Teenagers and adult beginners who fly in living rooms and sports halls want a small radio-controlled toy quadcopter with propeller guards that can do more than hover. It must fly the right way up and upside down, and rest on the floor and take off either way up. Beginners hit walls and drop it, so it must take knocks. In a dim hall the pilot must tell nose from tail at a glance.

The battery is changed by hand, without tools. A worn motor is to be replaceable with a small screwdriver and no soldering. Rooms may be dry or humid.

The hand transmitter (2.4 GHz) and the USB charger exist already. The charger serves one 3.7 V lithium cell through a two-pin plug of 2 mm pitch.

The maker moulds and assembles plastic toys. Its moulds may have at most two side slides each, and all wiring is laid by hand.

| Target or limit | Value |
|---|---|
| Yearly volume | 50,000 |
| Length and width, over everything | 155 mm at most |
| Height | 40 mm at most |
| Flying mass, with battery | 70 g at most |
| Hover time on one charge | 6 min |
| Full thrust, either way up | at least 1.5 times the weight |
| Bump into a wall at 0.5 m/s | blades do not touch wall or guard |
| Fall onto a wooden floor | 1.5 m, nothing broken |
| Factory cost, aircraft with battery | €9 at most |

The designer's answer:

**What the rotors and guards must bear**

1. *Load cases.* I aim at 60 g, so each rotor hovers at 15 gf (0.15 N). At the 70 g limit, full thrust must be 1.5 × 70 / 4 = 26 gf a rotor. A 60 g craft at 0.5 m/s carries 0.5 × 0.06 × 0.5² = 7.5 mJ into a wall. Falls will load the structure far more than flight does.

**Flying upside down without a mechanism**

2. *All four motors reverse.* The other way is to tilt the blades through zero pitch, which needs a moving hub, a linkage and an actuator at each rotor. Reversing needs only electronics: a full H-bridge for each motor, 16 MOSFETs in all. The price is a blade with a symmetric section, which lifts alike both ways but less well than a cambered one.

3. *55 mm rotors, 70.7 mm apart.* Ideal hover power falls as the diameter grows, so a 45 mm rotor would need 55/45 = 1.22 times as much. With the same gaps, a 65 mm rotor would make the craft 80.7 + 2 × 39.3 = 159 mm wide, over the limit.

4. *Brushed coreless motors, 8.5 × 20 mm, direct drive.* Brushless motors last longer but need four three-phase controllers, and the €9 aim rules them out. The motor gives 0.76 mN·m an ampere after 0.12 A of friction. Hover at 1.1 A takes (1.1 − 0.12) × 0.76 = 0.74 mN·m at an estimated 22,000 rpm. At 31,000 rpm the propeller needs 0.74 × (31/22)² = 1.5 mN·m. The motor gives 1.4 at 2 A, which it can hold, and 1.6 at 2.2 A, where the board limits the current, so full throttle is for short bursts. The motor's own bushes carry the rotor.

5. *Press fits that hold both ways.* Upright thrust pulls the propeller off its shaft and the motor out of its seat; inverted thrust pushes both home. Each can goes 11 mm deep onto a shoulder, held by three crush ribs on a circle 0.22 mm under its diameter; their grip after creep is still to be measured. The PA6 propeller has a 0.95 mm bore on the 1 mm shaft. If it takes about 30 N to pull off, an estimate to be tested, it holds 30 × 0.5 = 15 mN·m against a peak of 1.6.

**A frame that also carries the wiring**

6. *One ABS moulding for tub, arms, side struts and motor pods.* Separate arms would allow cheaper repairs but add joints, screws and hand work. The struts, 2 mm wide and about 4 mm high, join front and rear pods and are tied to the tub at mid-length.

7. *Arms open underneath.* The leads are laid by hand, so each arm is a channel closed from below by a polycarbonate lens. The lens also spreads its lamp's light: blue in front, red at the rear. With a white nose hood on a black craft, this tells nose from tail.

8. *Guards as separate PA6 arcs of 120° with straight ends.* Arcs alone would leave 53 mm open between neighbouring tips, and a chair leg or a finger could reach the blades from the side. So each end runs on as a straight fence, 1.5 to 2 mm thick, to within 6 mm of the next guard. It draws away from the blades, and its tip stands 18 mm outside them. Arc and fences make 72 + 2 × 23.4 = 119 mm of band; a full ring would have 216/119 = 1.8 times as much, most of the extra facing the craft itself. The arc stands 5.5 mm outside the blade tips. A raised tab reaches 35 mm above the floor, while the propeller hubs end at 31.3 mm, so the craft rests on four tabs when inverted.

**Battery in and out without tools**

9. *The pack slides into the belly from the tail.* Under the canopy it would need a door or two screws. In the belly its middle lies 0.9 mm behind the rotors' middle. A foam pad presses it down, a foam buffer presses it back, and a sprung barb 1.5 mm high holds it. The room over the pack is 0.7 mm, so it cannot climb the barb.

10. *The battery plug is the switch.* Its socket hangs under the board, and 11.5 mm of grip stands out of the tail with about 5 mm of finger room under the canopy. The 450 mAh, 25C cell gives 0.45 × 25 = 11 A; the peak is 4 × 2.2 + 0.12 for lamps = 8.9 A, and the plug is rated at 9 A.

**Board and leads**

11. *One board above the battery.* It carries controller, inertial sensor, radio and bridges. Its waist leaves just over 3 mm to the tub wall, enough for a 2.8 mm motor plug to come up with the board in place. The plug's diagonal is 4.9 mm, so it also passes the 5.4 mm hole under the motor. Motor leads are AWG 26, lamp leads AWG 34, battery leads AWG 22. The aerial is a quarter wave, 300 / 2.4 / 4 = 31 mm, under the plastic roof.

**Making, at 50,000 a year**

- Frame and canopy: injection-moulded ABS, two slides each for the sideways canopy screw holes. The canopy is to be pad-printed with a warning of the blades, which isn't in the model yet.
- Nose hood and belly cover: injection-moulded ABS, two-plate moulds, so their holes lie along the pull.
- Lenses: injection-moulded PC, two-plate moulds.
- Guards: injection-moulded PA6, two slides for the windows in the spokes' knees.
- Propellers: injection-moulded PA6, two hands, two-plate moulds.
- Feet: moulded TPE, whose soft bead strips from the mould.
- Pad and buffer: die-cut self-adhesive foam.
- Board: etched, placed and reflowed; motor sockets, power socket and eye lamps are soldered on afterwards.
- Bought: motors, battery, plugs and sockets, six LEDs, nine 1.4 mm thread-forming screws in two lengths.

**Assembly**

1. Stick the pad under the deck and screw the board down.
2. Thread each motor's plug through its pod, press the motor in, lay its leads and plug it in.
3. Fit each lens with its glued lamp, push in the foot that holds its tip, and plug the lamp in.
4. Run the motors both ways without propellers.
5. Screw on the belly cover with its buffer, then the hood, then the canopy over the hood's edges.
6. Click in the guards. Press on the propellers, matching one or two pips on blade and arm.
7. Slide in the battery, plug it, calibrate and fly.

To change a front motor, take out the battery, then take off the propeller, the three shells (seven screws), one foot and one lens. For a rear motor the hood stays on. The board stays in.

**Check against the brief**

The model that follows does not yet have the larger cell called for below under hover time. It may not be released without it.

- Volume: not shown. Moulded parts suit it, with motors, arm lamps and battery plugged in by hand, but 4 × 50,000 = 200,000 guards a year and the assembly time must be set against the maker's capacity.
- Length and width: met, 139.3 of 155 mm. Height: met, 35 of 40 mm.
- Mass: 61 g as modelled; to be checked against the limit with the larger cell.
- Hover time: missed, by estimate. 0.45 Ah / 4.6 A = 0.098 h, or 5.9 min, uses the whole cell, and the low-voltage cut-off must leave a reserve. A larger cell must go in, its capacity worked out for 6 min plus that reserve at the craft's new weight. With a fifth held back, a first sum at 66 g gives 4.9 × 0.1 / 0.8 = 0.61 Ah. As long and wide as now, that cell would be 8.5 × 0.61 / 0.45 = 11.5 mm thick, 3 mm more than the belly has room for, and would take about 4 of the 9 g left under the mass limit. Thrust would fall to 4 × 26 / 66 = 1.6 times the weight, so cell, belly and feet must be laid out together once hover current and thrust are measured.
- Thrust: to be tested. At an estimated 29,000 rpm on 3.7 V, 15 × (29/22)² = 26 gf a rotor, 4 × 26 / 61 = 1.7 times the weight. It falls as the cell empties, and with the weight of the larger cell: above 4 × 26 / 1.5 = 69 g it is too low.
- Wall bump: to be tested. With an estimated 0.8 N/mm at the bumper, one guard uses up its 5.5 mm at 0.0055 × √(800 / 0.061) = 0.63 m/s. At 66 g it needs 0.066 × (0.5 / 0.0055)² = 545 N/m, or 0.55 N/mm. PA6 softens in humid air, so if a damp guard falls below that, its spokes must be thicker.
- Fall of 1.5 m: to be tested.
- Cost: not costed; parts, larger cell and hand work must be added up against the €9 before release. Brushed motors, direct drive, a one-piece frame and few slides serve it.
- Either way up: met at rest, on feet or tabs; flight both ways and inverted take-off are to be tested with the firmware.
- Nose and tail: white hood, blue and red lamps; to be tested in a dim hall.
- Battery by hand, and motor without soldering: met.
- Charger: cell voltage and 2 mm pitch match; the plug's key and polarity and the charging current must still be compared with the charger's. Transmitter: the radio works at 2.4 GHz; the link is to be tested once the firmware exists.
- Humid rooms: to be tested on the propeller's grip and the guards' stiffness. Dry rooms: on the guards' toughness.
- Two slides at most: met.

Weak spots still open: a harder knock bends a guard onto its propeller, and the current limit must then save the motor, which a jam test has to prove. The battery plug has almost no margin at peak current, so it needs a higher rating or the board a lower limit. I accept that brushes wear, and that changing a front motor takes seven screws.

The rotors are open above and below, as toys of this kind usually are, so a finger can still reach the blades there. The canopy and the leaflet are to warn of them, and the firmware is to stop a blocked rotor. Whether that is enough must be assessed under the toy standard EN 71-1; if it is not, the guards need grilles.

design.py (build123d, millimetres) builds the pieces and their assembly, and ends with product, the parts list, where each made piece names the folder of its shop programs. Its other words: bodies: what moves as one, the first standing still; joins: how the copies of a body hold; joints: a tree, each at 0 in the pose drawn; cables: drawn only; order: each copy with the way it comes from, and how far; show: about six seconds of the product at work; yearly: how many are made in a year; spec: the ratings, loads, sizes and flows of such a product; drives: what moves each axis; balances: it walks, flies, swims or balances; tolerances: datums, sizes and fits that matter, by piece. Part 1 of 2:

FILE: design.py
"""Aerobatic toy quadcopter with propeller guards. Nose toward -y, the craft's left side toward +x."""

import functools
import math

from build123d import *


WALL = 1
DRAFT = 1.5
SLOPE = math.tan(math.radians(DRAFT))
SHUT_OFF_LEAN = 3.5  # of an open end, where the mould's halves shut on each other
SHUT_OFF = math.tan(math.radians(SHUT_OFF_LEAN))
PLAY = 0.1  # between mouldings that lie in one another
UP = (Align.CENTER, Align.CENTER, Align.MIN)
DOWN = (Align.CENTER, Align.CENTER, Align.MAX)

# Rotors
MOTOR_DIAGONAL = 100
ROTOR = MOTOR_DIAGONAL / 2 * math.cos(math.radians(45))
CORNERS = {"rear left": (1, 1, 45), "rear right": (-1, 1, 135), "front right": (-1, -1, 225), "front left": (1, -1, 315)}
CLOCKWISE, ANTICLOCKWISE = ("front left", "rear right"), ("front right", "rear left")  # in upright flight, from above
PIP_D, PIP_H, PIP_PITCH = 0.9, 0.2, 1.6

# Coreless motor 0820
CAN_D, CAN_L, CAN_NOSE_D, CAN_NOSE_H = 8.5, 20, 3, 0.5
SHAFT_D, SHAFT_OUT = 1, 5
CAN_SEAT_Z = 5
CAN_TOP_Z = CAN_SEAT_Z + CAN_L

# Thread-forming screws 1.4
SCREW_D, SCREW_HEAD_D, SCREW_HEAD_H = 1.4, 2.7, 1.15
PILOT_D, CLEAR_D, BOSS_D = 1.1, 1.7, 3.1
SHORT_SCREW, LONG_SCREW = 4, 6

# Motor pod and its guard socket
POD_R, POD_TOP_R, POD_FLOOR_R = 5.55, 5.35, 4.2
POD_FLOOR_Z, POD_INSIDE_Z, POD_BELT_Z, POD_TOP_Z = 2.05, 3.2, 4.7, 16
GUSSET_W, GUSSET_L, GUSSET_KNEE_Z = 1.8, 2.3, 13.6  # from the pod's rim down to strut and arm
POD_GRIP_D, POD_MOUTH_D = CAN_D - 0.04, CAN_D + 0.28  # drafted bore for the 8.5 motor can
POD_RIB_D, POD_RIB_H = CAN_D - 0.22, 2.5  # crush ribs at the seat, which hold the can whatever the bore's scatter
POD_PADS, POD_PAD_D, POD_PAD_Z0, POD_PAD_Z1 = 3, 8.46, 11.5, 13.5  # they steady the can near the mouth
LEAD_ROOM_R, LEAD_SLOT_W, LEAD_SLOT_Z, FOOT_HOLE_D = 3.6, 1.9, 6.6, 5.4  # the motor's plug is threaded through the foot's hole
SOCKET_OUT, SOCKET_W, SOCKET_Z0, SOCKET_Z1 = 8.6, 6.8, 6, 11.4
TONGUE_IN, TONGUE_OUT, TONGUE_W, TONGUE_RIB_W = 5.7, 7.3, 4.2, 1.7
TONGUE_PRESS, TONGUE_TAPER, TONGUE_CRUSH = 0.02, 0.08, 0.12  # a side; the last is a crush rib on each edge
WING_X, WING_T, WING_OUT, WING_Z0 = 2.9, 1.4, 6.5, 7.4  # a rib on each side of the pod, for the guard's claws

# Fuselage tub. Outlines: (nose y, nose radius, corner radius), then (half width, y, radius) toward the tail
TUB_HALF = 13.2
TUB_PLAN = ((-29.5, 26, 10.2), (TUB_HALF, 17, 20), (12.9, 26.9, 1.7))
TUB_Z0, TUB_BELT_Z = 7, 9
LIP_Z0, LIP_Z1, LIP_BACK_Y = 8.6, 9.8, -22.6
RIM = ((-20.5, LIP_Z1), (-17.5, 12.4), (-2, 17.5), (6, 19.8), (38, 21.4))  # seam between tub and canopy, (y, z)
DECK_Z0, DECK_Z1, DECK_FRONT_Y = 11.4, 12.7, -16.4
DECK_WINDOWS = ((8.4, -8.6, -3.4), (8.4, 14, 23))  # (inner x, from y, to y); a motor's plug passes
BEAM_Y, BEAM_W, BEAM_TOP_Z = -11.7, 1.7, 15.2  # ties the front arms together over the deck
BRACKET_IN, BRACKET_Y = 9.2, (BEAM_Y, -2.4)  # under the deck, on both sides of a front arm's root
BELLY_SCREWS = ((11.45, -16), (11.4, 25.2))
BELLY_BOSS_TOP_Z = 12.4
HOOD_SCREW_Y, HOOD_PILOT_TOP_Z = -25.2, 15.6
EAR_SCREW_Y, EAR_SCREW_Z = 2, 20.3
POST_IN, POST_OUT, POST_W, POST_TOP_Z = 9, 11.85, 3.1, 22

# Main arms, by stations: x, then y of the steep wall, the roof's edge and the rail, then z of sole and roof
SOLE_Z = 8
FRONT_ARM = ((10, -10.2, -5.4, -2, SOLE_Z, 13.1), (14.5, -15.4, -10.6, -5.6, SOLE_Z, 13), (31, -34.4, -29.6, -26.6, POD_INSIDE_Z, 10.3), (34, -37.9, -33.1, -30.1, POD_INSIDE_Z, 10))
REAR_ARM = ((10, 22.6, 18.5, 13.5, SOLE_Z, 15.3), (13.5, 25.3, 21.2, 16.5, SOLE_Z, 15.4), (19.3, 30, 25.9, 23.4, 9.3, 15.6), (31, 37.9, 33.9, 31.5, POD_INSIDE_Z, 12.4), (34, 39.9, 35.9, 33.5, POD_INSIDE_Z, 11.6))
RAIL_H, RAIL_W = 1.5, 1.15
ROOT_BOSS_X, ROOT_BOSS_D, ROOT_BOSS_H, PIP_X = 15, 2, 0.4, 24  # on the arms' roofs
# Each arm: stations, heading in plan, heading of the pod's lead slot, its window as (along the arm, z), where the pane's back stands, lamp as (toward the rail, z)
ARMS = {
    "front": dict(rows=FRONT_ARM, heading=-49, slot=137, window=((0.6, 0), (1, 11.6), (19, 9.2), (19.4, 0)), back=0.8, screw=BELLY_SCREWS[0], lamp=(-0.25, 8.65)),
    "rear": dict(rows=REAR_ARM, heading=38, slot=194, window=((-3.6, 0), (-0.8, 13.8), (5.8, 13.2), (6.2, 0)), back=0.6, screw=BELLY_SCREWS[1], lamp=(-0.1, 9.4)),
}
LENS_T, LENS_SLOPE_T, LENS_ROOT_X, SCREW_EAR_R = 1, POD_INSIDE_Z - POD_FLOOR_Z, 9.3, 1.85
LENS_TIP_W = 3.6  # runs on through the pod's floor into the foot's groove
PANE_PLAY = 0.15  # in its window. The pane leads its lamp's light along the arm; its face and the sole are frosted

# Side struts (y, x, bottom z, top z) and their ties to the tub (x, y, bottom z, top z, half width)
STRUT_HALF, STRUT_BELT = 1, 1
STRUT = ((-32, 36.9, 8.4, 12.4), (-2.5, 26.3, 10.7, 14.9), (5, 26, 10.7, 15), (32, 36.6, 8.8, 12.8))
TIE = ((12.4, 2.8, 9, 13.8, 3), (15.5, 3.2, 9.8, 13.8, 1.2), (23.5, 4.2, 10.7, 14.5, 1.1), (26, 4.7, 10.9, 14.7, 1.8))

# Nose hood. A spine is the (y, z) of the crown's middle line
HOOD_PLAN = ((-29.2, 26, 8.8), (12.1, 3.6, 0))
HOOD_SPINE = ((-30.5, 9.6), (-28.3, 13.8), (-24, 18.6), (-17.8, 22.6), (-11, 25.7), (-2, 28.1), (5, 28.3))
HOOD_CROWN_R, HOOD_LEAN, HOOD_EDGE_R = 21, 3, 1.6
HOOD_END_Y, HOOD_LAP = 1.6, 1.5  # under the band and the cheeks
EYE = ((8.4, -17.6), (9.7, -21.3), (8.6, -22.4), (7.1, -24.3), (6.9, -21.4))
CHEEK = ((-20.2, 11.4), (-17, 15.2), (-10.4, 19.5), (-1.5, 23.6), (2, 24.6))  # upper edge of the canopy's cheeks

# Canopy
CHEEK_STEP_H, CHEEK_STEP_W, CHEEK_STEP_Y = 2.2, 0.6, -16
BAND_Y0, BAND_Y1, BAND_HALF, BAND_TOP_Z = -1.6, 4.8, 13.3, 29.7
BAND_FOOT_Z, BAND_SPREAD = 15, 0.7  # the band's faces lean; at its foot they stand this much further out
HUMP_PLAN = ((2.2, 0, 0), (13.2, 2.2, 0), (11.6, 25.2, 0))
HUMP_SPINE = ((1, 30.3), (12, 29.5), (26, 27.5))
HUMP_LEAN, HUMP_CROWN_R = 16, 26
GROOVE = ((3.5, 4), (2.3, 24))  # down the hump's middle: (half width, y)
GROOVE_DEPTH = 0.3
TAIL_PLAN = ((0, 0, 0), (11.6, 0, 0), (11.6, 23, 30), (7.6, 36.3, 5.5))
TAIL_SPINE = ((-2, 28), (12, 27.9), (23, 26.6), (33, 24.7), (38, 23.4))
TAIL_LEAN, TAIL_CROWN_R, TAIL_EDGE_R = 12, 24, 1.5
SKIRT_PLAN = ((0, 0, 0), (13.1, 0, 0), (13.1, 15, 20), (12.1, 28, 3))
SKIRT_TOP_Z, SKIRT_BEVEL = 23.4, 1.2
EAR_OUT, EAR_SEAT_X, EAR_Y0, EAR_Y1, EAR_TOP_Z, EAR_LOBE_R = 14.5, 13.5, -1.9, 5.6, 23.2, 2.4
KNUCKLE_IN, KNUCKLE_OUT, KNUCKLE_W, KNUCKLE_PITCH, KNUCKLE_Y, KNUCKLE_TOP_Z = 10.2, 13.4, 1.3, 2.35, 1.3, 26.9
BAND_RIDGE = ((5.6, 0.15, 28.9), (8, 0.6, 28.6), (10.6, 1, 27.5))  # runs inward from the middle knuckle: (x, half width, top z)

# Battery 851740 and the belly cover
CELL_T, CELL_W, CELL_L, CELL_BOARD_L = 8.5, 17, 40, 2
PULL_TAB, PULL_TAB_Z = (8, 10, 0.2), 6  # of the pack's tape
CELL_FRONT_Y = -20.1
CELL_BACK_Y = CELL_FRONT_Y + CELL_L + CELL_BOARD_L
BELLY_Z0, BELLY_FLANGE_Z = 1.2, 6
BAY_Z = BELLY_Z0 + WALL
BAY_HALF, BAY_END_Y = 8.9, 24.6
BELLY_PLAN = ((-23.6, 40, 3.5), (BAY_HALF + WALL, 30, 0))
FLANGE_FRONT_Y = -18.3
BELLY_VENTS, BELLY_VENT_D = (-16, 5), 1.4
BAY_FRONT_Y = -21.9
LATCH_W, LATCH_L, LATCH_SLOT, LATCH_LIP = 9, 14.5, 1.1, 5.5  # length from its root to the catch; a finger presses the lip down
BARB_W, BARB_H, BARB_CREST, BARB_L = 7, 1.5, 0.7, 3.5  # square to the pack, and twice as high as the room over it
# Both pads are polyurethane foam that gives 25 kPa when squeezed by 30%: one holds the pack down, the other presses it against the barb
PAD_W, PAD_L, PAD_T, PAD_R, PAD_Y = 8, 34, 1, 1.5, 2
BUFFER_W, BUFFER_H, BUFFER_T, BUFFER_Z = 13, 5.6, 2.5, 5.5

# Control board and what plugs into it
BOARD_Z0, BOARD_T = 15.6, 0.8
BOARD_Z1 = BOARD_Z0 + BOARD_T
BOARD_WAIST, BOARD_HALF = 8.6, 10.2  # leads and plugs pass beside the waist when the board is in
BOARD_EDGE = ((9.8, -16.6), (BOARD_HALF, -8.8), (BOARD_WAIST, -8.8), (BOARD_WAIST, 4.6), (BOARD_HALF, 4.6), (BOARD_HALF, 13.8), (BOARD_WAIST, 13.8), (BOARD_WAIST, 24.6))
BOARD_CORNER_R = 0.6
BOARD_SCREWS = ((0, -13), (0, 16.5))
BOARD_REST, BOARD_REST_D, BOARD_RIB_Y, BOARD_RIB_W = (9.2, 7.5), 1.8, 23.75, 1.4
MOTOR_SOCKETS = {"front": (5.8, -3.6), "rear": (5.8, 17)}
LAMP_SOCKETS = {"front": (6.4, -10.7), "rear": (6.9, 10.2)}
MOTOR_SOCKET, MOTOR_MATED_H = (3.2, 4.25, 4.2), 5.2  # Molex PicoBlade 53047, 1.25 pitch
LAMP_SOCKET, LAMP_MATED_H = (2, 3.8, 2.8), 3.9  # JST SUR, top entry, 0.8 pitch
LAMP_PITCH = 0.8
SOCKET_WALL, SOCKET_FLOOR, PLUG_PRESS = 0.4, 1, 0.02
POWER_SOCKET, POWER_SOCKET_Y, POWER_GRIP = (6, 3, 6), 19.4, 13  # two pins, 2.0 pitch; under the board, so that fingers reach the grip below the canopy's tail
POWER_Z, POWER_GAP = BOARD_Z0 - POWER_SOCKET[1] / 2, 0.3
POWER_FLOOR_L = 4  # of the deck, between the socket and the pack
POWER_PINS, POWER_PIN_Y, POWER_PIN_D = (1, -1), 20.1, 1.1
MOTOR_PITCH, MOTOR_PIN_D, PIN_ROW, PIN_L = 1.25, 0.5, 0.45, 2  # the pins stand off the socket's middle, toward the board's
EYE_LAMP_X, EYE_LAMP_Y, EYE_LAMP_LEG, EYE_LAMP_PITCH = 7.5, -17, 3.2, 2.54
ANTENNA_AT, ANTENNA_D = (0, -6.6), 0.6
ARM_LAMP = (2, 1.25, 0.9)  # 0805

# Leads: their way through the pod, along each arm as (x, sag under the roof), and up past the board
MOTOR_LEAD_D, LAMP_LEAD_D, BATTERY_LEAD_D = 0.8, 0.35, 1.6  # AWG 26, 34 and 22
LEAD_IN_POD = ((-2.2, 0.2), (-0.2, -0.45), (1.4, -0.7), (3.9, -0.6), (4.9, -0.1))  # (toward the slot, over the seat)
LEAD_WAY = {"front": ((28.3, 3.1), (23, 0.8), (16, 0.1), (13.9, 0.6), (10.9, 1.2)), "rear": ((28.3, 4.8), (25.1, 3.9), (16.7, 1), (14.8, 2.1), (10.4, 3))}
LEAD_RISE = {"front": (9.1, -5.4), "rear": (9.1, 18.7)}  # past the board
LEAD_TURN = {"front": (8.4, -7.7), "rear": (8.9, 21)}  # where a motor's leads start to bend over into their plug
LAMP_WAY = {"front": ((12.7, -8.1, 8.6), (9.6, -7.8, 9), (9.1, -7.4, 11.8), (9.6, -7.8, 15.9)), "rear": ((10.3, 17, 12.4), (9.4, 16.6, 15.8))}  # (x, y, z)
LAMP_TURN = {"front": (9.1, -9.1), "rear": (8.7, 13.2)}
BATTERY_LEAD_AT = (-4.6, 5.2)  # where they leave the pack: (x, z)

# Guard, about its motor's axis, with x outward
GUARD_TURN = 45  # the finished piece lies as at the rear left, its knees' windows along x and y
GUARD_R, GUARD_T, GUARD_FLARE, GUARD_ARC = 34.3, 1.15, 3, 120
GUARD_Z0, GUARD_Z1 = 28.6, 31.5
FENCE = ((33.6, 2), (34.1, 2), (33.9, 32.3), (32.4, 32.3), (32, 10))  # (out from the motor, toward the next guard); it ends 3 mm short of the middle between two rotors
TAB_TOP_Z, TAB_ARC, TAB_FOOT_ARC = 35, 18, 24
BUMPER_R, BUMPER_Z0, BUMPER_ARC, BUMPER_FOOT_ARC = 35.6, 30, 28, 38
SPOKE_ROOT, SPOKE_ANGLE, SPOKE_LEAN = (6.3, 4.3), 51.3, 3
SPOKE_Z0, SPOKE_ROOT_TOP, KNEE = 14, (-0.5, 17.2), (19.4, 18)
# A spoke from the side, as (along, z): out to its knee, and as a rib up the hoop's post
SPOKE_W, HEEL, TOE, BRACE_TOP, BRACE_BELT_Z = 2.4, (21.2, SPOKE_Z0), (26.3, 19.1), (24.4, 24), 21.4
SPOKE = ((-0.5, SPOKE_Z0), HEEL, TOE, (26.5, GUARD_Z0 + 0.3), (25.8, GUARD_Z0 + 0.3), BRACE_TOP, KNEE, SPOKE_ROOT_TOP)
KNEE_R = 2
KNEE_WINDOW_AT, KNEE_WINDOW, KNEE_WINDOW_ANGLE = (22.8, 18.8), (5.2, 1.5), 47.5
POST_ANGLE, POST_Z0, POST_FOOT_W, POST_NECK_Z, POST_FLARE_W = 48.5, 20.3, 2.6, 24.6, 12
BRIDGE_IN, BRIDGE_OUT, BRIDGE_Z0, BRIDGE_Z1 = 5.6, 7.8, 12.8, 17.3
BRIDGE = ((BRIDGE_OUT, 4.6), (5.6, 6.2), (3.8, 5.2), (3.8, 3.5))
BRIDGE_BELT_Z = SPOKE_Z0 + 0.3
CLAW_IN, CLAW_OUT, CLAW_BACK, CLAW_TOP_Z = WING_OUT + 0.2, 7.7, 1, 16.2  # each ear reaches round a wing of the pod
CLAW = ((7, 4), (7, 5.6), (4.9, CLAW_OUT), (1.7, CLAW_OUT), (CLAW_BACK, 7), (CLAW_BACK, 4))
HOOK_T, HOOK_BARB, HOOK_Z, HOOK_TIP_W = 0.9, 0.45, WING_Z0 - 0.15, 1  # hangs from the claw and snaps under the wing

# Propeller, from the hub's underside. Blade rows: (radius, width in plan, thickness)
PROP_D, PROP_PITCH, PROP_ROOT_ANGLE = 55, 32, 28  # pitch and section
HUB_D, HUB_TOP_D, HUB_H, BLADE_Z = 3.8, 2.4, 5.4, 2.6
HUB_GAP = 0.4  # over the motor's nose, when the shaft's end meets the bore's floor
HUB_BORE_L = SHAFT_OUT - CAN_NOSE_H - HUB_GAP
HUB_BORE_D, HUB_GRIP_L, HUB_GUIDE_D = SHAFT_D - 0.05, 2.4, SHAFT_D + 0.02  # press fit on the 1 mm motor shaft, with room for the nylon to swell
HUB_DIMPLE_D, HUB_DIMPLE_H, BLADE_PIP_R = 0.9, 0.3, 4.4
BLADE = ((0.8, 2.4, 1.2), (3.5, 4.6, 1.05), (7, 6.4, 0.95), (11.5, 7, 0.9), (17, 6.5, 0.85), (22.5, 5.2, 0.8), (PROP_D / 2 - 0.05, 3.6, 0.75))
BLADE_LAND = 0.5  # at the edges
PROP_Z = CAN_TOP_Z + CAN_NOSE_H + HUB_GAP
PROP_ANGLES = {"rear left": 75, "rear right": 70, "front right": 75, "front left": 50}

# Foot
FOOT_D, FOOT_RIM_H, FOOT_BEAD_D, FOOT_BEAD_H = 8, 0.6, 6.1, 0.6
FOOT_SOLE_R, FOOT_SOLE_T, FOOT_CORE_R = 1.3, 1.3, 1.5


# ---------------------------------------------------------------- sketches and bodies that several pieces use


def along(points, at):
    """The second value of a broken line at its first."""
    (a, p), (b, q) = next((pair for pair in zip(points, points[1:]) if at <= pair[1][0]), points[-2:])
    return p + (q - p) * (at - a) / (b - a)


def polar(radius, angle):
    return radius * math.cos(math.radians(angle)), radius * math.sin(math.radians(angle))


def both_sides(points):
    return [(side * x, *rest) for x, *rest in points for side in (1, -1)]


def left_and_right(bodies):
    return [*bodies, *(body.mirror(Plane.YZ) for body in bodies)]


def both_ears(bodies):
    """On both sides of a motor's diagonal."""
    return [*bodies, *(body.mirror(Plane.XZ) for body in bodies)]


def plan(rows, inset=0.0):
    """A symmetric outline seen from above, with an arched or a straight front."""
    (front, arch, corner), *side = rows
    half = side[0][0]
    shoulder = front + arch - math.sqrt(arch**2 - half**2) if arch else front
    right = [(half, shoulder, corner), *(p for p in side if p[0] != half or p[2] or p is side[-1])]
    with BuildSketch() as outline:
        with BuildLine():
            Polyline(*[(x, y) for x, y, _ in right], *[(-x, y) for x, y, _ in right[::-1]])
            ThreePointArc((-half, shoulder), (0, front), (half, shoulder)) if arch else Line((-half, front), (half, front))
        make_face()
        for x, y, radius in right:
            if radius:
                fillet([v for v in outline.vertices() if math.hypot(abs(v.X) - x, v.Y - y) < 0.01], radius)
        if inset:
            offset(amount=-inset, kind=Kind.INTERSECTION)
    return outline.sketch


def tapered(sketch, z0, z1, lean=DRAFT):
    """The sketch at z0, drawn to z1 and narrowing on its way."""
    with BuildPart() as body:
        extrude(sketch.face().moved(Location((0, 0, z0))), amount=z1 - z0, dir=(0, 0, 1))
        if lean:
            draft(body.faces().sort_by(Axis.Z)[1:-1], Plane((0, 0, z0), z_dir=(0, 0, z1 - z0)), lean)
    return body.part


def polygon(points):
    with BuildSketch() as outline:
        Polygon(*points, align=None)
    return outline.sketch


def prism(plane, points, start, end):
    """A polygon on a plane, drawn along its normal from start to end."""
    with BuildPart() as body:
        with BuildSketch(plane.offset(start)):
            Polygon(*points, align=None)
        extrude(amount=end - start, dir=plane.z_dir)
    return body.part


def below(line, lift=0.0, smooth=False, reach=60):
    """All that lies under a (y, z) line, across the whole fuselage; the line runs on level from its ends."""
    points = [(y, z + lift) for y, z in line]
    with BuildPart() as body:
        with BuildSketch(Plane.YZ):
            with BuildLine():
                Spline(*points) if smooth else Polyline(*points)
                Polyline(points[-1], (reach, points[-1][1]), (reach, -20), (-reach, -20), (-reach, points[0][1]), points[0])
            make_face()
        extrude(amount=reach, both=True)
    return body.part


def behind(y, z, lean):
    """All that lies toward the tail of a leaning plane through (y, z)."""
    return prism(Plane.YZ, [(y - z * lean, 0), (40, 0), (40, 35), (y + (35 - z) * lean, 35)], -20, 20)


def ruled(sections):
    """A bar through polygons of (x, y, z)."""
    return Solid.make_loft([Wire.make_polygon(points) for points in sections], ruled=True)


def turned(profile):
    """A body of revolution about z from (radius, z) corners."""
    with BuildPart() as body:
        with BuildSketch(Plane.XZ):
            Polygon(*profile, align=None)
        revolve(axis=Axis.Z)
    return body.part


def crown(spine, radius, inset=0.0, half=15):
    """All that lies under an arch which is carried along a spine."""
    path = Edge.make_spline([Vector(0, y, z) for y, z in spine])
    radius -= 1.3 * inset
    drop = radius - math.sqrt(radius**2 - half**2)
    sections = []
    for step in range(11):
        way = path.tangent_at(step / 10)
        top = path.position_at(step / 10) + Vector(0, way.Z, -way.Y) * inset
        left, right = top + Vector(-half, 0, -drop), top + Vector(half, 0, -drop)
        corners = [right, Vector(half, top.Y, -5), Vector(-half, top.Y, -5), left]
        sections.append(Wire([Edge.make_three_point_arc(left, top, right), *(Edge.make_line(a, b) for a, b in zip(corners, corners[1:]))]))
    return Solid.make_loft(sections)


@functools.cache
def dome(rows, z0, lean, spine, radius, edge, inset=0.0):
    """Leaning sides under a crown, with a rounded edge between them. With inset: the room inside."""
    with BuildPart() as body:
        add(tapered(plan(rows, inset), z0, max(z for _, z in spine) + 0.5, lean))
        add(crown(spine, radius, inset), mode=Mode.INTERSECT)
        if edge - inset > 0.25:
            top = body.faces().filter_by(GeomType.BSPLINE).sort_by(SortBy.AREA)[-1]
            square = lambda e: e.bounding_box().size.Y < 2 and e.bounding_box().size.X > 18
            fillet([e for e in top.edges() if not square(e)], edge - inset)
    return body.part


def at_corner(corner, z=0.0):
    """A motor's axis, with x pointing outward along the diagonal."""
    sx, sy, angle = CORNERS[corner]
    return Location((sx * ROTOR, sy * ROTOR, z), (0, 0, angle))


# ---------------------------------------------------------------- frame


def across_arm(arm):
    """The step in y that goes one millimetre across an arm, from its steep wall toward its rail."""
    heading = ARMS[arm]["heading"]
    return -math.copysign(1 / math.cos(math.radians(heading)), heading)


def arm_body(arm, section):
    """A bar through an arm's stations; section gives its (y, z) corners at each."""
    return ruled([[(x, y, z) for y, z in section(across_arm(arm), *station)] for x, *station in ARMS[arm]["rows"]])


def arm_skin(u, wall, roof, rail, sole, top):
    belt = sole + RAIL_H
    return [(wall + 0.05 * u, sole), (wall, belt), (wall + 0.2 * u, top - 0.4), (wall + 0.6 * u, top), (roof - 0.4 * u, top), (roof, top - 0.4),
            (rail - (RAIL_W - 0.05) * u, belt + 0.4), (rail, belt), (rail - 0.05 * u, sole)]


def arm_channel(u, wall, roof, rail, sole, top):
    belt = sole + RAIL_H
    return [(wall + 0.97 * u, sole - 3), (wall + 1.17 * u, top - 1.1), (roof - 0.92 * u, top - 1.1), (rail - (RAIL_W + 1.05) * u, belt),
            (rail - (RAIL_W + 0.2) * u, belt - 0.8), (rail - (RAIL_W + 0.1) * u, sole - 3)]


def arm_slope(u, wall, roof, rail, sole, top):
    """The sloping wall above the rail, with room on both sides of it."""
    belt = sole + RAIL_H
    return [(wall + 1.4 * u, sole - 3.5), (wall + 1.4 * u, top), (rail - (RAIL_W + 0.15) * u, top), (rail - RAIL_W * u, belt), (rail - (RAIL_W - 0.08) * u, sole - 3.5)]


def window_plane(arm):
    """Upright along an arm, through the roof's edge at its root."""
    x, _, roof, *_ = ARMS[arm]["rows"][1]
    way = Vector(*polar(1, ARMS[arm]["heading"]), 0)
    return Plane((x, roof, 0), x_dir=way, z_dir=way.cross(Vector(0, 0, 1)))


def window_corners(arm, inset):
    (a, z0), (b, z1), (c, z2), (d, z3) = ARMS[arm]["window"]
    return [(a + inset, z0), (b + inset, z1 - inset), (c - inset, z2 - inset), (d - inset, z3)]


def arm_window(arm, inset=0.0):
    """The window's outline, drawn across the arm."""
    return prism(window_plane(arm), window_corners(arm, inset), -8, 8)


def on_roof(arm, x):
    """The middle of an arm's roof."""
    wall, roof, top = (along([(row[0], row[k]) for row in ARMS[arm]["rows"]], x) for k in (1, 2, 5))
    return Vector(x, (wall + roof) / 2 + 0.1 * across_arm(arm), top)


def pip(diameter=PIP_D, height=PIP_H):
    """A low round stud on the face at z = 0, which may slope."""
    return turned([(0, -0.5), (diameter / 2, -0.5), (diameter / 2 - 0.1, height), (0, height)])


def arm_pips(corner):
    arm, side = corner.split()[0], CORNERS[corner][0]
    step = PIP_PITCH * math.cos(math.radians(ARMS[arm]["heading"]))
    spots = [on_roof(arm, PIP_X + k * step) for k in range(1 if corner in CLOCKWISE else 2)]
    return [pip().moved(Location((side * at.X, at.Y, at.Z))) for at in spots]


def gusset(arm, start, toward):
    """On the roof of a strut or an arm that leaves the pod from start."""
    way = Vector(toward.X - start.X, toward.Y - start.Y).normalized()
    off = Vector(start.X, start.Y) - at_corner(f"{arm} left").position
    wall = math.sqrt(off.dot(way) ** 2 + POD_TOP_R**2 - off.length**2) - off.dot(way)
    plane = Plane((start.X, start.Y, 0), x_dir=way)
    levels = ((start.Z - 0.4, GUSSET_L, 0), (GUSSET_KNEE_Z, GUSSET_L - 0.2, 0.1), (POD_TOP_Z - 0.1, -0.1, 0.2))
    return ruled([[plane.from_local_coords((wall + at, side * (GUSSET_W / 2 - less), z)) for at, side in ((-1, -1), (out, -1), (out, 1), (-1, 1))] for z, out, less in levels])


def arm_end(arm, grow=0.0):
    """The pod with a thin collar, where the channel and the lens end."""
    side = -1 if arm == "front" else 1
    return turned([(0, 0), (POD_R + grow, 0), (POD_R + 0.4 + grow, POD_TOP_Z), (0, POD_TOP_Z)]).moved(Location((ROTOR, side * ROTOR, 0)))


def lens_root(arm, grow=0.0):
    """The lens's inner end with its screw ear, seen from above."""
    rows, y = ARMS[arm]["rows"], ARMS[arm]["screw"][1]
    rail = along([(row[0], row[3]) for row in rows], TUB_HALF)
    ends = sorted((y + math.copysign(SCREW_EAR_R, y), rail))
    return [(LENS_ROOT_X - grow, ends[0] - grow), (TUB_HALF + 10 * grow, ends[0] - grow), (TUB_HALF + 10 * grow, ends[1] + grow), (LENS_ROOT_X - grow, ends[1] + grow)]


def lens_tip(arm, grow=0.0):
    """What lies under an arm's sole along the pod's lead slot, as far as the foot."""
    half = LENS_TIP_W / 2 + grow
    place = Location(at_corner(f"{arm} left").position, (0, 0, ARMS[arm]["slot"]))
    sole = [(x, z) for x, *_, z, _ in ARMS[arm]["rows"][-3:-1]] + [(ROTOR + POD_R, POD_INSIDE_Z)]
    depth = 3 if grow else LENS_SLOPE_T
    strip = prism(Plane.XY, [(1, -half), (POD_R + 1, -half), (POD_R + 1, half), (1, half)], 0, SOLE_Z).moved(place)
    return strip & prism(Plane.XZ, [*sole, *((x, z - depth) for x, z in sole[::-1])], -45, 45)


def strut_section(half, bottom, top):
    return [(-half + 0.45, bottom), (-half, bottom + STRUT_BELT), (-half + 0.1, top - 0.4), (-half + 0.5, top),
            (half - 0.5, top), (half - 0.1, top - 0.4), (half, bottom + STRUT_BELT), (half - 0.45, bottom)]


def strut_bodies(section=strut_section):
    return [ruled([[(x + u, y, z) for u, z in section(STRUT_HALF, bottom, top)] for y, x, bottom, top in STRUT]),
            ruled([[(x, y + u, z) for u, z in section(half, bottom, top)] for x, y, bottom, top, half in TIE])]


def tongue_section(grow, out):
    """The T by which a guard sits in its socket."""
    half, rib = TONGUE_W / 2 + grow, TONGUE_RIB_W / 2 + grow
    right = [(TONGUE_IN - grow, half), (TONGUE_OUT + grow, half), (TONGUE_OUT + grow, rib), (out, rib)]
    return right + [(x, -y) for x, y in right[::-1]]


def tongue(levels):
    """Through (z, growth a side, reach of the rib)."""
    return ruled([[(x, y, z) for x, y in tongue_section(grow, out)] for z, grow, out in levels])


def pod_bore(grow=0.0):
    grip, mouth, floor = POD_GRIP_D / 2 + grow, POD_MOUTH_D / 2 + grow, POD_INSIDE_Z - grow
    return turned([(0, floor), (LEAD_ROOM_R - 0.5 + grow, floor), (LEAD_ROOM_R + grow, CAN_SEAT_Z - grow), (grip, CAN_SEAT_Z - grow),
                   (mouth, POD_TOP_Z - 0.3), (mouth + 0.15, POD_TOP_Z), (mouth + 0.15, POD_TOP_Z + 1), (0, POD_TOP_Z + 1)])


def pod_pads(corner):
    """Knife-edged ribs at the seat, and pads above them with a ramp at each end, so that the core pin strips and the can slides in."""
    crest, back = POD_PAD_D / 2, POD_MOUTH_D / 2 + 0.1
    rows = ((POD_PAD_Z0 - 1, back - 0.1), (POD_PAD_Z0, crest), (POD_PAD_Z1, crest + 0.025), (POD_PAD_Z1 + 1, back - 0.05))
    pad = ruled([[(at, -half, z), (back, -half - 0.5, z), (back, half + 0.5, z), (at, half, z)] for (z, at), half in zip(rows, (0.45, 0.4, 0.2, 0.15))])
    rows = ((CAN_SEAT_Z, POD_RIB_D / 2, 0.5), (CAN_SEAT_Z + POD_RIB_H, POD_RIB_D / 2 + 0.03, 0.4), (CAN_SEAT_Z + POD_RIB_H + 1, back - 0.15, 0.3))
    rib = ruled([[(at, -0.05, z), (back, -half, z), (back, half, z), (at, 0.05, z)] for z, at, half in rows])
    return [body.rotate(Axis.Z, k * 360 / POD_PADS).moved(at_corner(corner)) for body in (pad, rib) for k in range(POD_PADS)]


def across_claw(levels):
    """A bar on the line of a pod's wing, through (z, width, from y, to y)."""
    return ruled([[(WING_X - w / 2, y0, z), (WING_X + w / 2, y0, z), (WING_X + w / 2, y1, z), (WING_X - w / 2, y1, z)] for z, w, y0, y1 in levels])


@functools.cache
def pod_body():
    with BuildPart() as pod:
        with BuildSketch(Plane.XZ):
            with BuildLine():
                Polyline((POD_FLOOR_R, POD_FLOOR_Z), (0, POD_FLOOR_Z), (0, POD_TOP_Z), (POD_TOP_R, POD_TOP_Z), (POD_R, POD_BELT_Z))
                RadiusArc((POD_R, POD_BELT_Z), (POD_FLOOR_R, POD_FLOOR_Z), 4)
            make_face()
        revolve(axis=Axis.Z)
        with BuildSketch(mode=Mode.PRIVATE) as block:
            with Locations((SOCKET_OUT - 2.5, 0)):
                RectangleRounded(5, SOCKET_W, 0.6)
        add(tapered(block.sketch, SOCKET_Z0, SOCKET_Z1))
        add(tongue([(z, grow, SOCKET_OUT + 1) for z, grow in ((SOCKET_Z0, -TONGUE_TAPER), (SOCKET_Z1 - 0.3, 0), (SOCKET_Z1, 0.15))]), mode=Mode.SUBTRACT)
        with BuildPart(mode=Mode.PRIVATE) as wing:
            with BuildSketch(), Locations((WING_X, WING_OUT)):
                Rectangle(WING_T, 3, align=(Align.CENTER, Align.MAX))
            extrude(amount=POD_TOP_Z - 0.1 - WING_Z0, taper=0.6)
            chamfer(wing.faces().sort_by(Axis.Z)[-1].edges().sort_by(Axis.Y)[-1], 0.4)
        add(both_ears([wing.part.moved(Location((0, 0, WING_Z0)))]))
    return pod.part


@functools.cache
def tub_room():
    """The inside of the tub: it opens downward under the deck and upward over it."""
    level, inside = (DECK_Z0 + DECK_Z1) / 2, plan(TUB_PLAN, WALL + 0.3)
    with BuildPart() as room:
        add(tapered(inside, level, 0, -1))
        add(tapered(inside, level, 25, -0.6))
    return room.part


@functools.cache
def frame_wing():
    """Arms, struts and pods of the left side."""
    with BuildPart() as wing:
        for arm in ARMS:
            add(arm_body(arm, arm_skin))
        add(strut_bodies())
        add(tub_room(), mode=Mode.SUBTRACT)
        for corner in ("front left", "rear left"):
            add(pod_body().moved(at_corner(corner)))
        for arm, ends in (("front", STRUT[:2]), ("rear", STRUT[:1:-1])):
            add(gusset(arm, *(Vector(x, y, top) for y, x, _, top in ends)))
            add(gusset(arm, on_roof(arm, ARMS[arm]["rows"][-2][0]), on_roof(arm, PIP_X)))
        add(pip(ROOT_BOSS_D, ROOT_BOSS_H).moved(Location(on_roof("front", ROOT_BOSS_X))))
    return wing.part


def lead_slot(arm, grow=0.0):
    """From under the motor into the arm's channel."""
    half, top, way = LEAD_SLOT_W / 2 + grow, LEAD_SLOT_Z + grow, ARMS[arm]["slot"]
    plane = Plane(at_corner(f"{arm} left").position, x_dir=(*polar(1, way + 90), 0), z_dir=(*polar(1, way), 0))
    return prism(plane, [(-half - 0.1, 0), (half + 0.1, 0), (half, top), (-half, top)], 0, POD_R + 0.8 + grow)


@functools.cache
def frame_hollows():
    """Lead channels, lens windows and motor bores of the left side."""
    cuts, inboard = [], prism(Plane.XZ, [(0, 0), (TUB_HALF - 1.5, 0), (TUB_HALF - 1.5, 20), (0, 20)], -45, 45)
    for arm in ARMS:
        cuts += [arm_body(arm, arm_channel) - arm_end(arm) - inboard, arm_body(arm, arm_slope) & arm_window(arm), lens_tip(arm, PLAY)]
        centre = at_corner(f"{arm} left").position
        cuts += [lead_slot(arm), pod_bore().moved(Location(centre)), Solid.make_cylinder(FOOT_HOLE_D / 2, CAN_SEAT_Z, Plane(centre))]
    return cuts


def boss(z0, z1, diameter=BOSS_D):
    """A screw boss that narrows from z0 toward z1."""
    return turned([(0, z0), (diameter / 2, z0), (diameter / 2 - abs(z1 - z0) * SLOPE, z1), (0, z1)])


def pilot(z0, z1):
    """The drafted hole in which a screw forms its thread, from its mouth at z0."""
    return turned([(0, z0), (PILOT_D / 2 + 0.03, z0), (PILOT_D / 2 - 0.03, z1), (0, z1)])


def deck():
    """Between battery and board, open at the nose, where the leads rise and under the power socket's mouth."""
    with BuildSketch() as openings:
        with Locations((0, DECK_FRONT_Y)):
            Rectangle(40, 40, align=(Align.CENTER, Align.MAX))
        for x, y0, y1 in both_sides(DECK_WINDOWS):
            with Locations((x + math.copysign(5, x), (y0 + y1) / 2)):
                RectangleRounded(10, y1 - y0, 1)
        with Locations((0, POWER_SOCKET_Y - POWER_GAP)):
            Rectangle(POWER_SOCKET[0] + 2 * POWER_GAP, 10, align=(Align.CENTER, Align.MIN))
    with BuildPart() as plate:
        add(tapered(plan(TUB_PLAN, 0.6), DECK_Z0, DECK_Z1, 0))
        add([tapered(opening, (DECK_Z0 + DECK_Z1) / 2, z, -3) for opening in openings.faces() for z in (DECK_Z0, DECK_Z1)], mode=Mode.SUBTRACT)
        with BuildSketch(mode=Mode.PRIVATE) as floor:
            with Locations((0, POWER_SOCKET_Y - 2 * POWER_GAP)):
                Rectangle(POWER_SOCKET[0] + 4 * POWER_GAP, POWER_FLOOR_L, align=(Align.CENTER, Align.MIN))
        add([tapered(floor.sketch, (DECK_Z0 + DECK_Z1) / 2, z, 3) for z in (DECK_Z0, DECK_Z0 + WALL)])
    return plate.part


def cross_rib(y, width, levels):
    """Across the fuselage, through (z, from x, to x); it thins from its root at the first."""
    root = levels[0][0]
    return ruled([[(x, y + side * (width / 2 - 0.02 * abs(z - root)), z) for x, side in ((x0, -1), (x1, -1), (x1, 1), (x0, 1))] for z, x0, x1 in levels])


def canopy_post(side, out):
    with BuildSketch() as top:
        with Locations((side * (POST_IN + out) / 2, EAR_SCREW_Y)):
            Rectangle(out - POST_IN, POST_W)
    return tapered(top.sketch, POST_TOP_Z, DECK_Z1 - 0.2, -0.6)


@functools.cache
def make_frame():
    with BuildPart() as frame:
        # tub wall, up to the canopy's seam
        add(tapered(plan(TUB_PLAN), TUB_BELT_Z, 24, 1))
        add(tapered(plan(TUB_PLAN), TUB_BELT_Z, TUB_Z0, 3))
        add(below(RIM), mode=Mode.INTERSECT)
        add(tub_room(), mode=Mode.SUBTRACT)
        # floor of the nose, and the deck between battery and board
        add(tapered(plan(TUB_PLAN, 0.5), TUB_Z0, LIP_Z1, 0) & prism(Plane.YZ, [(-35, 0), (LIP_BACK_Y, 0), (LIP_BACK_Y, 15), (-35, 15)], -20, 20))
        add(prism(Plane.YZ, [(-35, 0), (LIP_BACK_Y + 4, 0), (LIP_BACK_Y + 4, TUB_Z0), (LIP_BACK_Y + 0.5, LIP_Z0), (-35, LIP_Z0)], -20, 20), mode=Mode.SUBTRACT)
        add(deck())
        # tail wall: the battery goes in under the deck, its plug above that
        tail, gate, notch = TUB_PLAN[-1][1], BAY_HALF + 0.3, POWER_SOCKET[0] / 2 + POWER_GAP
        add(prism(Plane.XZ, [(-gate - 0.2, 0), (gate + 0.2, 0), (gate, DECK_Z0), (-gate, DECK_Z0)], -tail + 3, -tail - 1), mode=Mode.SUBTRACT)
        add(prism(Plane.XZ, [(-notch - 0.5, 0), (notch + 0.5, 0), (notch, BOARD_Z0 + POWER_GAP), (-notch, BOARD_Z0 + POWER_GAP)], -tail + 1.5, -tail - 1), mode=Mode.SUBTRACT)
        # beam and brackets at the front arms' roots
        wall = TUB_HALF - 0.8
        add(cross_rib(BEAM_Y, BEAM_W, [(DECK_Z1 - 0.2, -wall, wall), (BEAM_TOP_Z - 1.2, -wall, wall), (BEAM_TOP_Z, 2.4 - wall, wall - 2.4)]))
        add(left_and_right([cross_rib(y, BEAM_W, [(DECK_Z0 + 0.2, BRACKET_IN, wall), (SOLE_Z + PLAY, BRACKET_IN + 1.2, wall)]) for y in BRACKET_Y]))
        # bosses for belly cover and board, the board's rests, posts for the canopy's screws
        for x, y in both_sides(BELLY_SCREWS):
            add(boss(BELLY_BOSS_TOP_Z, SOLE_Z).moved(Location((x, y, 0))) & tapered(plan(TUB_PLAN, 0.3), 0, 15, 0))
        for x, y in BOARD_SCREWS:
            add(boss(DECK_Z1 - 0.2, BOARD_Z0).moved(Location((x, y, 0))))
        for x, y in both_sides([BOARD_REST]):
            add(boss(DECK_Z1 - 0.2, BOARD_Z0, BOARD_REST_D).moved(Location((x, y, 0))))
        add(left_and_right([cross_rib(BOARD_RIB_Y, BOARD_RIB_W, [(DECK_Z1 - 0.2, notch + 0.1, TUB_HALF - 1), (BOARD_Z0, notch + 0.2, TUB_HALF - 1)])]))
        for side in (1, -1):
            add([canopy_post(side, POST_OUT), canopy_post(side, TUB_HALF - 0.6) & below(RIM)])
        # arms, struts and pods
        add(left_and_right([frame_wing()]))
        add(left_and_right(frame_hollows()), mode=Mode.SUBTRACT)
        add(left_and_right([prism(Plane.XY, lens_root(arm, PLAY), 0, SOLE_Z) for arm in ARMS]), mode=Mode.SUBTRACT)
        add([body for corner in CORNERS for body in pod_pads(corner) + arm_pips(corner)])
        # screw holes
        add([pilot(SOLE_Z, DECK_Z1).moved(Location((x, y, 0))) for x, y in both_sides(BELLY_SCREWS)], mode=Mode.SUBTRACT)
        add([pilot(BOARD_Z0, BOARD_Z1 - SHORT_SCREW - 0.5).moved(Location((x, y, 0))) for x, y in BOARD_SCREWS], mode=Mode.SUBTRACT)
        with Locations((0, HOOD_SCREW_Y, LIP_Z1)):
            Hole(CLEAR_D / 2, 3)
        with Locations(Plane.YZ * Location((EAR_SCREW_Y, EAR_SCREW_Z))):
            Hole(PILOT_D / 2, TUB_HALF + 1)
    return frame.part


# ---------------------------------------------------------------- lenses under the arms


def lens_sole(u, wall, roof, rail, sole, top):
    under = sole - (LENS_T if sole == SOLE_Z else LENS_SLOPE_T)
    return [(wall + 0.08 * u, under), (wall + 0.05 * u, sole), (rail - 0.05 * u, sole), (rail - 0.08 * u, under)]


def lens_pane(back):
    def section(u, wall, roof, rail, sole, top):
        return [(roof - back * u - 0.15 * u, sole - 0.3), (roof - back * u, top - 0.4), (roof - PLAY * u, top - 0.4),
                (rail - (RAIL_W + 0.16) * u, sole + RAIL_H + 0.4), (rail - (RAIL_W + 0.08) * u, sole - 0.3)]
    return section


def lens_key(u, wall, roof, rail, sole, top):
    return [(wall + 1.15 * u, sole - 0.3), (wall + 1.2 * u, sole + 0.5), (rail - (RAIL_W + 0.35) * u, sole + 0.5), (rail - (RAIL_W + 0.3) * u, sole - 0.3)]


@functools.cache
def lens(arm):
    sizes = ARMS[arm]
    with BuildPart() as part:
        add(arm_body(arm, lens_sole))
        add(arm_body(arm, lens_key) & prism(Plane.XZ, [(26, 0), (28, 0), (28, 15), (26, 15)], -45, 45))
        add(arm_end(arm, PLAY), mode=Mode.SUBTRACT)
        add(lens_tip(arm))
        with Locations(at_corner(f"{arm} left")):
            Cylinder(FOOT_HOLE_D / 2, SOLE_Z, align=UP, mode=Mode.SUBTRACT)
        add(prism(Plane.XZ, [(0, 0), (TUB_HALF - 0.5, 0), (TUB_HALF - 0.5, 15), (0, 15)], -45, 45), mode=Mode.SUBTRACT)
        add(prism(Plane.XY, lens_root(arm), SOLE_Z - LENS_T, SOLE_Z) & tapered(plan(TUB_PLAN, 0.1), 0, 10, 0))
        add(arm_body(arm, lens_pane(sizes["back"])) & arm_window(arm, PANE_PLAY))
        with Locations((*sizes["screw"], SOLE_Z)):
            Cylinder(SCREW_EAR_R, LENS_T, align=DOWN)
            Hole(CLEAR_D / 2, 2)
    return part.part


def right_hand(left):
    with BuildPart() as part:
        add(left)
        mirror(about=Plane.YZ, mode=Mode.REPLACE)
    return part.part


def make_front_lens_left():
    return lens("front")


def make_front_lens_right():
    return right_hand(lens("front"))


def make_rear_lens_left():
    return lens("rear")


def make_rear_lens_right():
    return right_hand(lens("rear"))


# ---------------------------------------------------------------- hood, canopy and belly


def hood_body(inset=0.0):
    return dome(HOOD_PLAN, LIP_Z1 - 2, HOOD_LEAN, HOOD_SPINE, HOOD_CROWN_R, HOOD_EDGE_R, inset)


def hood_edge():
    """The hood's lower edge: on the lip at the nose, then behind the cheeks."""
    return [(CHEEK[0][0] - 0.5, LIP_Z1), (CHEEK[0][0] + 1.4, 12.7), *((y, z - HOOD_LAP) for y, z in CHEEK[1:3]), (BAND_Y0, POST_TOP_Z)]


def eye_bodies():
    with BuildSketch() as eye:
        Polygon(*EYE, align=None)
        fillet(eye.vertices(), 0.25)
    return left_and_right([tapered(eye.sketch, 14, 24, -DRAFT)])


@functools.cache
def make_nose_hood():
    with BuildPart() as hood:
        add(hood_body())
        add(hood_body(WALL), mode=Mode.SUBTRACT)
        add(boss(18, LIP_Z1, BOSS_D + 0.3).moved(Location((0, HOOD_SCREW_Y, 0))) & hood_body(WALL / 2))
        add(below(hood_edge()), mode=Mode.SUBTRACT)
        add(behind(HOOD_END_Y, POST_TOP_Z, -SHUT_OFF), mode=Mode.SUBTRACT)
        add(eye_bodies(), mode=Mode.SUBTRACT)
        add(pilot(LIP_Z1, HOOD_PILOT_TOP_Z).moved(Location((0, HOOD_SCREW_Y, 0))), mode=Mode.SUBTRACT)
    return hood.part


def cheek_body(inset=0.0):
    """Two stepped cheeks that run forward from the band beside the hood."""
    half, z0 = HOOD_PLAN[1][0] + PLAY + WALL, LIP_Z1 - 2
    with BuildPart() as cheeks:
        for wider, lift, front in ((0, 0, CHEEK[0][0]), (CHEEK_STEP_W, -CHEEK_STEP_H, CHEEK_STEP_Y)):
            rows = ((front - 0.3, 0, 0), (half + wider, front, 0), (half + wider, BAND_Y0 + 2.5, 0))
            add(tapered(plan(rows, inset), z0, 30, HOOD_LEAN) & below(CHEEK, lift - inset, smooth=True))
    return cheeks.part


def band_body(inset=0.0):
    rows = ((BAND_Y0 - BAND_SPREAD, 0, 0), (BAND_HALF, BAND_Y0 - BAND_SPREAD, 0), (BAND_HALF, BAND_Y1 + BAND_SPREAD, 0))
    spine = ((BAND_Y0 - 2, BAND_TOP_Z - 0.7), (EAR_SCREW_Y, BAND_TOP_Z), (BAND_Y1 + 2, BAND_TOP_Z - 0.1))
    return dome(rows, BAND_FOOT_Z, SHUT_OFF_LEAN, spine, HOOD_CROWN_R + 1.3, HOOD_EDGE_R + 1, inset)


def skirt_body(inset=0.0):
    with BuildPart() as skirt:
        add(tapered(plan(SKIRT_PLAN, inset), 16, SKIRT_TOP_Z - inset, 1))
        chamfer(skirt.faces().sort_by(Axis.Z)[-1].edges(), SKIRT_BEVEL - inset / 2)
    return skirt.part


def tail_bodies(inset=0.0):
    return [dome(HUMP_PLAN, 18, HUMP_LEAN, HUMP_SPINE, HUMP_CROWN_R, 0.8, inset * 1.15),
            dome(TAIL_PLAN, 18, TAIL_LEAN, TAIL_SPINE, TAIL_CROWN_R, TAIL_EDGE_R, inset), skirt_body(inset), band_body(inset)]


def ear_plane(side, x):
    """On the axis of a canopy screw, facing outward."""
    return Plane((side * x, EAR_SCREW_Y, EAR_SCREW_Z), x_dir=(0, 1, 0), z_dir=(side, 0, 0))


@functools.cache
def make_canopy():
    with BuildPart() as canopy:
        add(tail_bodies())
        (front, y0), (back, y1) = GROOVE
        groove = ruled([[(-w - k, y, z), (w + k, y, z), (v + k, yy, z), (-v - k, yy, z)] for w, y, v, yy in [(front, BAND_Y1 + 0.2, back, y1)] for z, k in ((27, -0.3), (32, 0.7))])
        add(groove - crown(HUMP_SPINE, HUMP_CROWN_R, GROOVE_DEPTH), mode=Mode.SUBTRACT)
        add(cheek_body())
        # ears and knuckles on the band's shoulders
        with BuildSketch(mode=Mode.PRIVATE) as ears:
            with Locations((0, (EAR_Y0 + EAR_Y1) / 2)):
                RectangleRounded(2 * EAR_OUT, EAR_Y1 - EAR_Y0, 0.7)
        add(tapered(ears.sketch, 16, EAR_TOP_Z, 1))
        for side in (1, -1):
            for k in (-1, 0, 1):
                with BuildSketch(mode=Mode.PRIVATE) as knuckle:
                    with Locations((side * (KNUCKLE_IN + KNUCKLE_OUT) / 2, KNUCKLE_Y + k * KNUCKLE_PITCH)):
                        RectangleRounded(KNUCKLE_OUT - KNUCKLE_IN, KNUCKLE_W, 0.3)
                add(tapered(knuckle.sketch, EAR_TOP_Z - 0.5, KNUCKLE_TOP_Z, 1))
        add(left_and_right([ruled([[(x, KNUCKLE_Y + side * w, z) for side, w, z in ((-1, half + 0.2, top - 1.2), (1, half + 0.2, top - 1.2), (1, half / 2, top), (-1, half / 2, top))]
                                   for x, half, top in BAND_RIDGE])]))
        add(tail_bodies(WALL), mode=Mode.SUBTRACT)
        add(hood_body(-PLAY), mode=Mode.SUBTRACT)
        add(below(RIM), mode=Mode.SUBTRACT)
        # a lobe with a sunk screw hole on each ear
        for side in (1, -1):
            with BuildSketch(ear_plane(side, TUB_HALF)):
                Circle(EAR_LOBE_R)
            extrude(amount=EAR_OUT + 0.2 - TUB_HALF)
            with Locations(ear_plane(side, EAR_OUT + 0.2)):
                CounterBoreHole(CLEAR_D / 2, SCREW_HEAD_D / 2 + 0.15, EAR_OUT + 0.2 - EAR_SEAT_X, 4)
    return canopy.part


def bay_room(top=LIP_Z0):
    with BuildPart() as room:
        add(tapered(plan(BELLY_PLAN, WALL + 0.05), top, BAY_Z, 1))
        fillet(room.faces().sort_by(Axis.Z)[0].edges(), 0.4)
        add(behind(BAY_FRONT_Y, BUFFER_Z, -math.tan(math.radians(1))), mode=Mode.INTERSECT)
    return room.part

@functools.cache
def make_belly_cover():
    across = lambda corners: prism(Plane.YZ, corners, -20, 20)
    with BuildPart() as belly:
        # tray, with a chin that rises to the nose's floor
        add(tapered(plan(BELLY_PLAN), BELLY_FLANGE_Z, BELLY_Z0, 1))
        fillet(belly.faces().sort_by(Axis.Z)[0].edges(), 1.2)
        add(tapered(plan(BELLY_PLAN), BELLY_FLANGE_Z, LIP_Z0 - PLAY, 1))
        add(across([(FLANGE_FRONT_Y, TUB_Z0), (35, TUB_Z0), (35, 15), (FLANGE_FRONT_Y - 3, 15)]), mode=Mode.SUBTRACT)
        add(behind(BAY_END_Y, BAY_Z + 2, SHUT_OFF), mode=Mode.SUBTRACT)
        # flange under the tub's wall
        with BuildSketch(Plane.XY.offset(BELLY_FLANGE_Z)):
            add(plan(TUB_PLAN, PLAY))
            with Locations((0, FLANGE_FRONT_Y)):
                Rectangle(40, 40, align=(Align.CENTER, Align.MAX), mode=Mode.SUBTRACT)
            with Locations(*both_sides(BELLY_SCREWS)):
                Circle(SCREW_EAR_R)
        extrude(amount=TUB_Z0 - BELLY_FLANGE_Z)
        add(bay_room(), mode=Mode.SUBTRACT)
        # latch behind the battery: a tongue between two slots, with its lip and barb
        with BuildSketch(Plane.XY.offset(BELLY_Z0)):
            with Locations((0, CELL_BACK_Y)):
                RectangleRounded(LATCH_W, 2 * LATCH_LIP, 2)
        extrude(amount=WALL)
        with BuildSketch(Plane.XY.offset(BELLY_Z0)):
            with Locations((0, CELL_BACK_Y)), GridLocations(LATCH_W + LATCH_SLOT, 0, 2, 1):
                SlotOverall(2 * LATCH_L, LATCH_SLOT, rotation=90)
            with Locations(*[(0, y) for y in BELLY_VENTS]):
                Circle(BELLY_VENT_D / 2)
        extrude(amount=WALL, mode=Mode.SUBTRACT)
        barb = [(0, -0.2), (BARB_L, -0.2), (BARB_L, 0), (BARB_CREST, BARB_H), (0, BARB_H)]
        add(prism(Plane.YZ, [(CELL_BACK_Y + y, BAY_Z + z) for y, z in barb], -BARB_W / 2, BARB_W / 2))
        with Locations(*[(x, y, TUB_Z0) for x, y in both_sides(BELLY_SCREWS)]):
            Hole(CLEAR_D / 2, WALL)
    return belly.part


def make_battery_pad():
    with BuildPart() as pad:
        with BuildSketch():
            RectangleRounded(PAD_W, PAD_L, PAD_R)
        extrude(amount=PAD_T)
    return pad.part


def make_battery_buffer():
    with BuildPart() as buffer:
        with BuildSketch():
            RectangleRounded(BUFFER_W, BUFFER_H, PAD_R)
        extrude(amount=BUFFER_T)
    return buffer.part


def make_foot():
    """Its groove takes the pod's floor and the lens's tip."""
    neck, bead, top, rim = FOOT_HOLE_D / 2, FOOT_BEAD_D / 2, POD_INSIDE_Z, (FOOT_D / 2, POD_FLOOR_Z - FOOT_RIM_H)
    with BuildPart() as foot:
        with BuildSketch(Plane.XZ):
            with BuildLine():
                RadiusArc((FOOT_SOLE_R, 0), rim, -6)
                Polyline(rim, (FOOT_D / 2, POD_FLOOR_Z), (neck, POD_FLOOR_Z), (neck, top), (bead, top), (bead, top + 0.2), (neck - 0.3, top + FOOT_BEAD_H),
                         (FOOT_CORE_R + 0.1, top + FOOT_BEAD_H), (FOOT_CORE_R, FOOT_SOLE_T), (0, FOOT_SOLE_T), (0, 0), (FOOT_SOLE_R, 0))
            make_face()
        revolve(axis=Axis.Z)
    return foot.part


# ---------------------------------------------------------------- guard and propellers


def band_radius(z):
    """The inside of the guard's band, which flares upward."""
    return GUARD_R - GUARD_T + (z - GUARD_Z1) * math.tan(math.radians(GUARD_FLARE))


def spoke_plane():
    """The left spoke's middle plane, facing the other spoke. It leans, which gives both sides of the spoke their draft."""
    way = Vector(*polar(1, SPOKE_ANGLE), 0)
    upright = Plane((*SPOKE_ROOT, 0), x_dir=way, z_dir=way.cross(Vector(0, 0, 1)))
    return Plane(upright.location * Location((0, SPOKE_Z0, -0.2), (-SPOKE_LEAN, 0, 0)) * Location((0, -SPOKE_Z0, 0)))


def knee_window(grow=0.0, reach=SPOKE_W):
    """Level through the left knee, square to the right one's, narrowing inward."""
    (length, width), way = KNEE_WINDOW, Vector(*polar(1, GUARD_TURN), 0)
    plane = Plane(spoke_plane().from_local_coords((*KNEE_WINDOW_AT, 0)), x_dir=way, z_dir=way.cross(Vector(0, 0, 1)))
    with BuildPart() as window:
        for at in (-reach, SPOKE_W):
            more = 2 * (grow - at * SLOPE)
            with BuildSketch(plane.offset(at)):
                SlotOverall(length + more, width + more, rotation=KNEE_WINDOW_ANGLE)
        loft(ruled=True)
    return window.part


def spoke():
    with BuildPart() as bar:
        with BuildSketch(spoke_plane()) as side:
            Polygon(*SPOKE, align=None)
            fillet([v for v in side.vertices() if any(math.dist((v.X, v.Y), corner) < 0.01 for corner in (HEEL, TOE, BRACE_TOP, KNEE))], KNEE_R)
        extrude(amount=SPOKE_W / 2, both=True)
        # above the knee its outer side draws in
        rise, outer = GUARD_Z1 - BRACE_BELT_Z, -SPOKE_W / 2
        wedge = [(BRACE_BELT_Z, outer), (GUARD_Z1, outer + rise * math.tan(math.radians(SPOKE_LEAN + 1))), (GUARD_Z1, outer - 1)]
        add(ruled([[spoke_plane().from_local_coords((at, *corner)) for corner in wedge] for at in (KNEE[0], GUARD_R)]), mode=Mode.SUBTRACT)
    return bar.part


def claw_notch(grow=0.0):
    """The room for a pod's wing, down to the hook's barb."""
    width = WING_T + 2 * PLAY
    return across_claw([(HOOK_Z - grow, HOOK_TIP_W + 2 * grow, 4.3, CLAW_IN - 0.1 + grow), (BRIDGE_Z0, width + 2 * grow, 3.9, CLAW_IN + grow),
                        (BRIDGE_Z1, width + 0.08 + 20 * grow, 3.6, CLAW_IN + 0.05 + grow)])


def hook():
    inner, outer = CLAW_IN - 0.1, CLAW_IN - 0.1 + HOOK_T
    leg = across_claw([(HOOK_Z, HOOK_TIP_W, inner, outer), (BRIDGE_Z0, WING_T + 2 * PLAY, CLAW_IN, outer + 0.1)])
    barb = across_claw([(SOCKET_Z0, HOOK_TIP_W - 0.1, inner + 0.2, outer - 0.05), (HOOK_Z - 0.25, HOOK_TIP_W, WING_OUT - HOOK_BARB, outer), (HOOK_Z, HOOK_TIP_W, WING_OUT - HOOK_BARB, outer)])
    return [leg, barb]


def facing(angle):
    """An upright plane through the motor's axis whose normal points outward at that angle."""
    return Plane((0, 0, 0), x_dir=(*polar(1, angle + 90), 0), z_dir=(*polar(1, angle), 0))


def fence():
    """Carries the band's left end straight on toward the next guard, so that no finger fits between them. It leans like the band."""
    rise = (GUARD_Z1 - GUARD_Z0) * math.tan(math.radians(GUARD_FLARE))
    return ruled([[(x - lean, y + lean, z) for x, y in FENCE] for z, lean in ((GUARD_Z0, rise), (GUARD_Z1, 0))]).rotate(Axis.Z, GUARD_TURN)
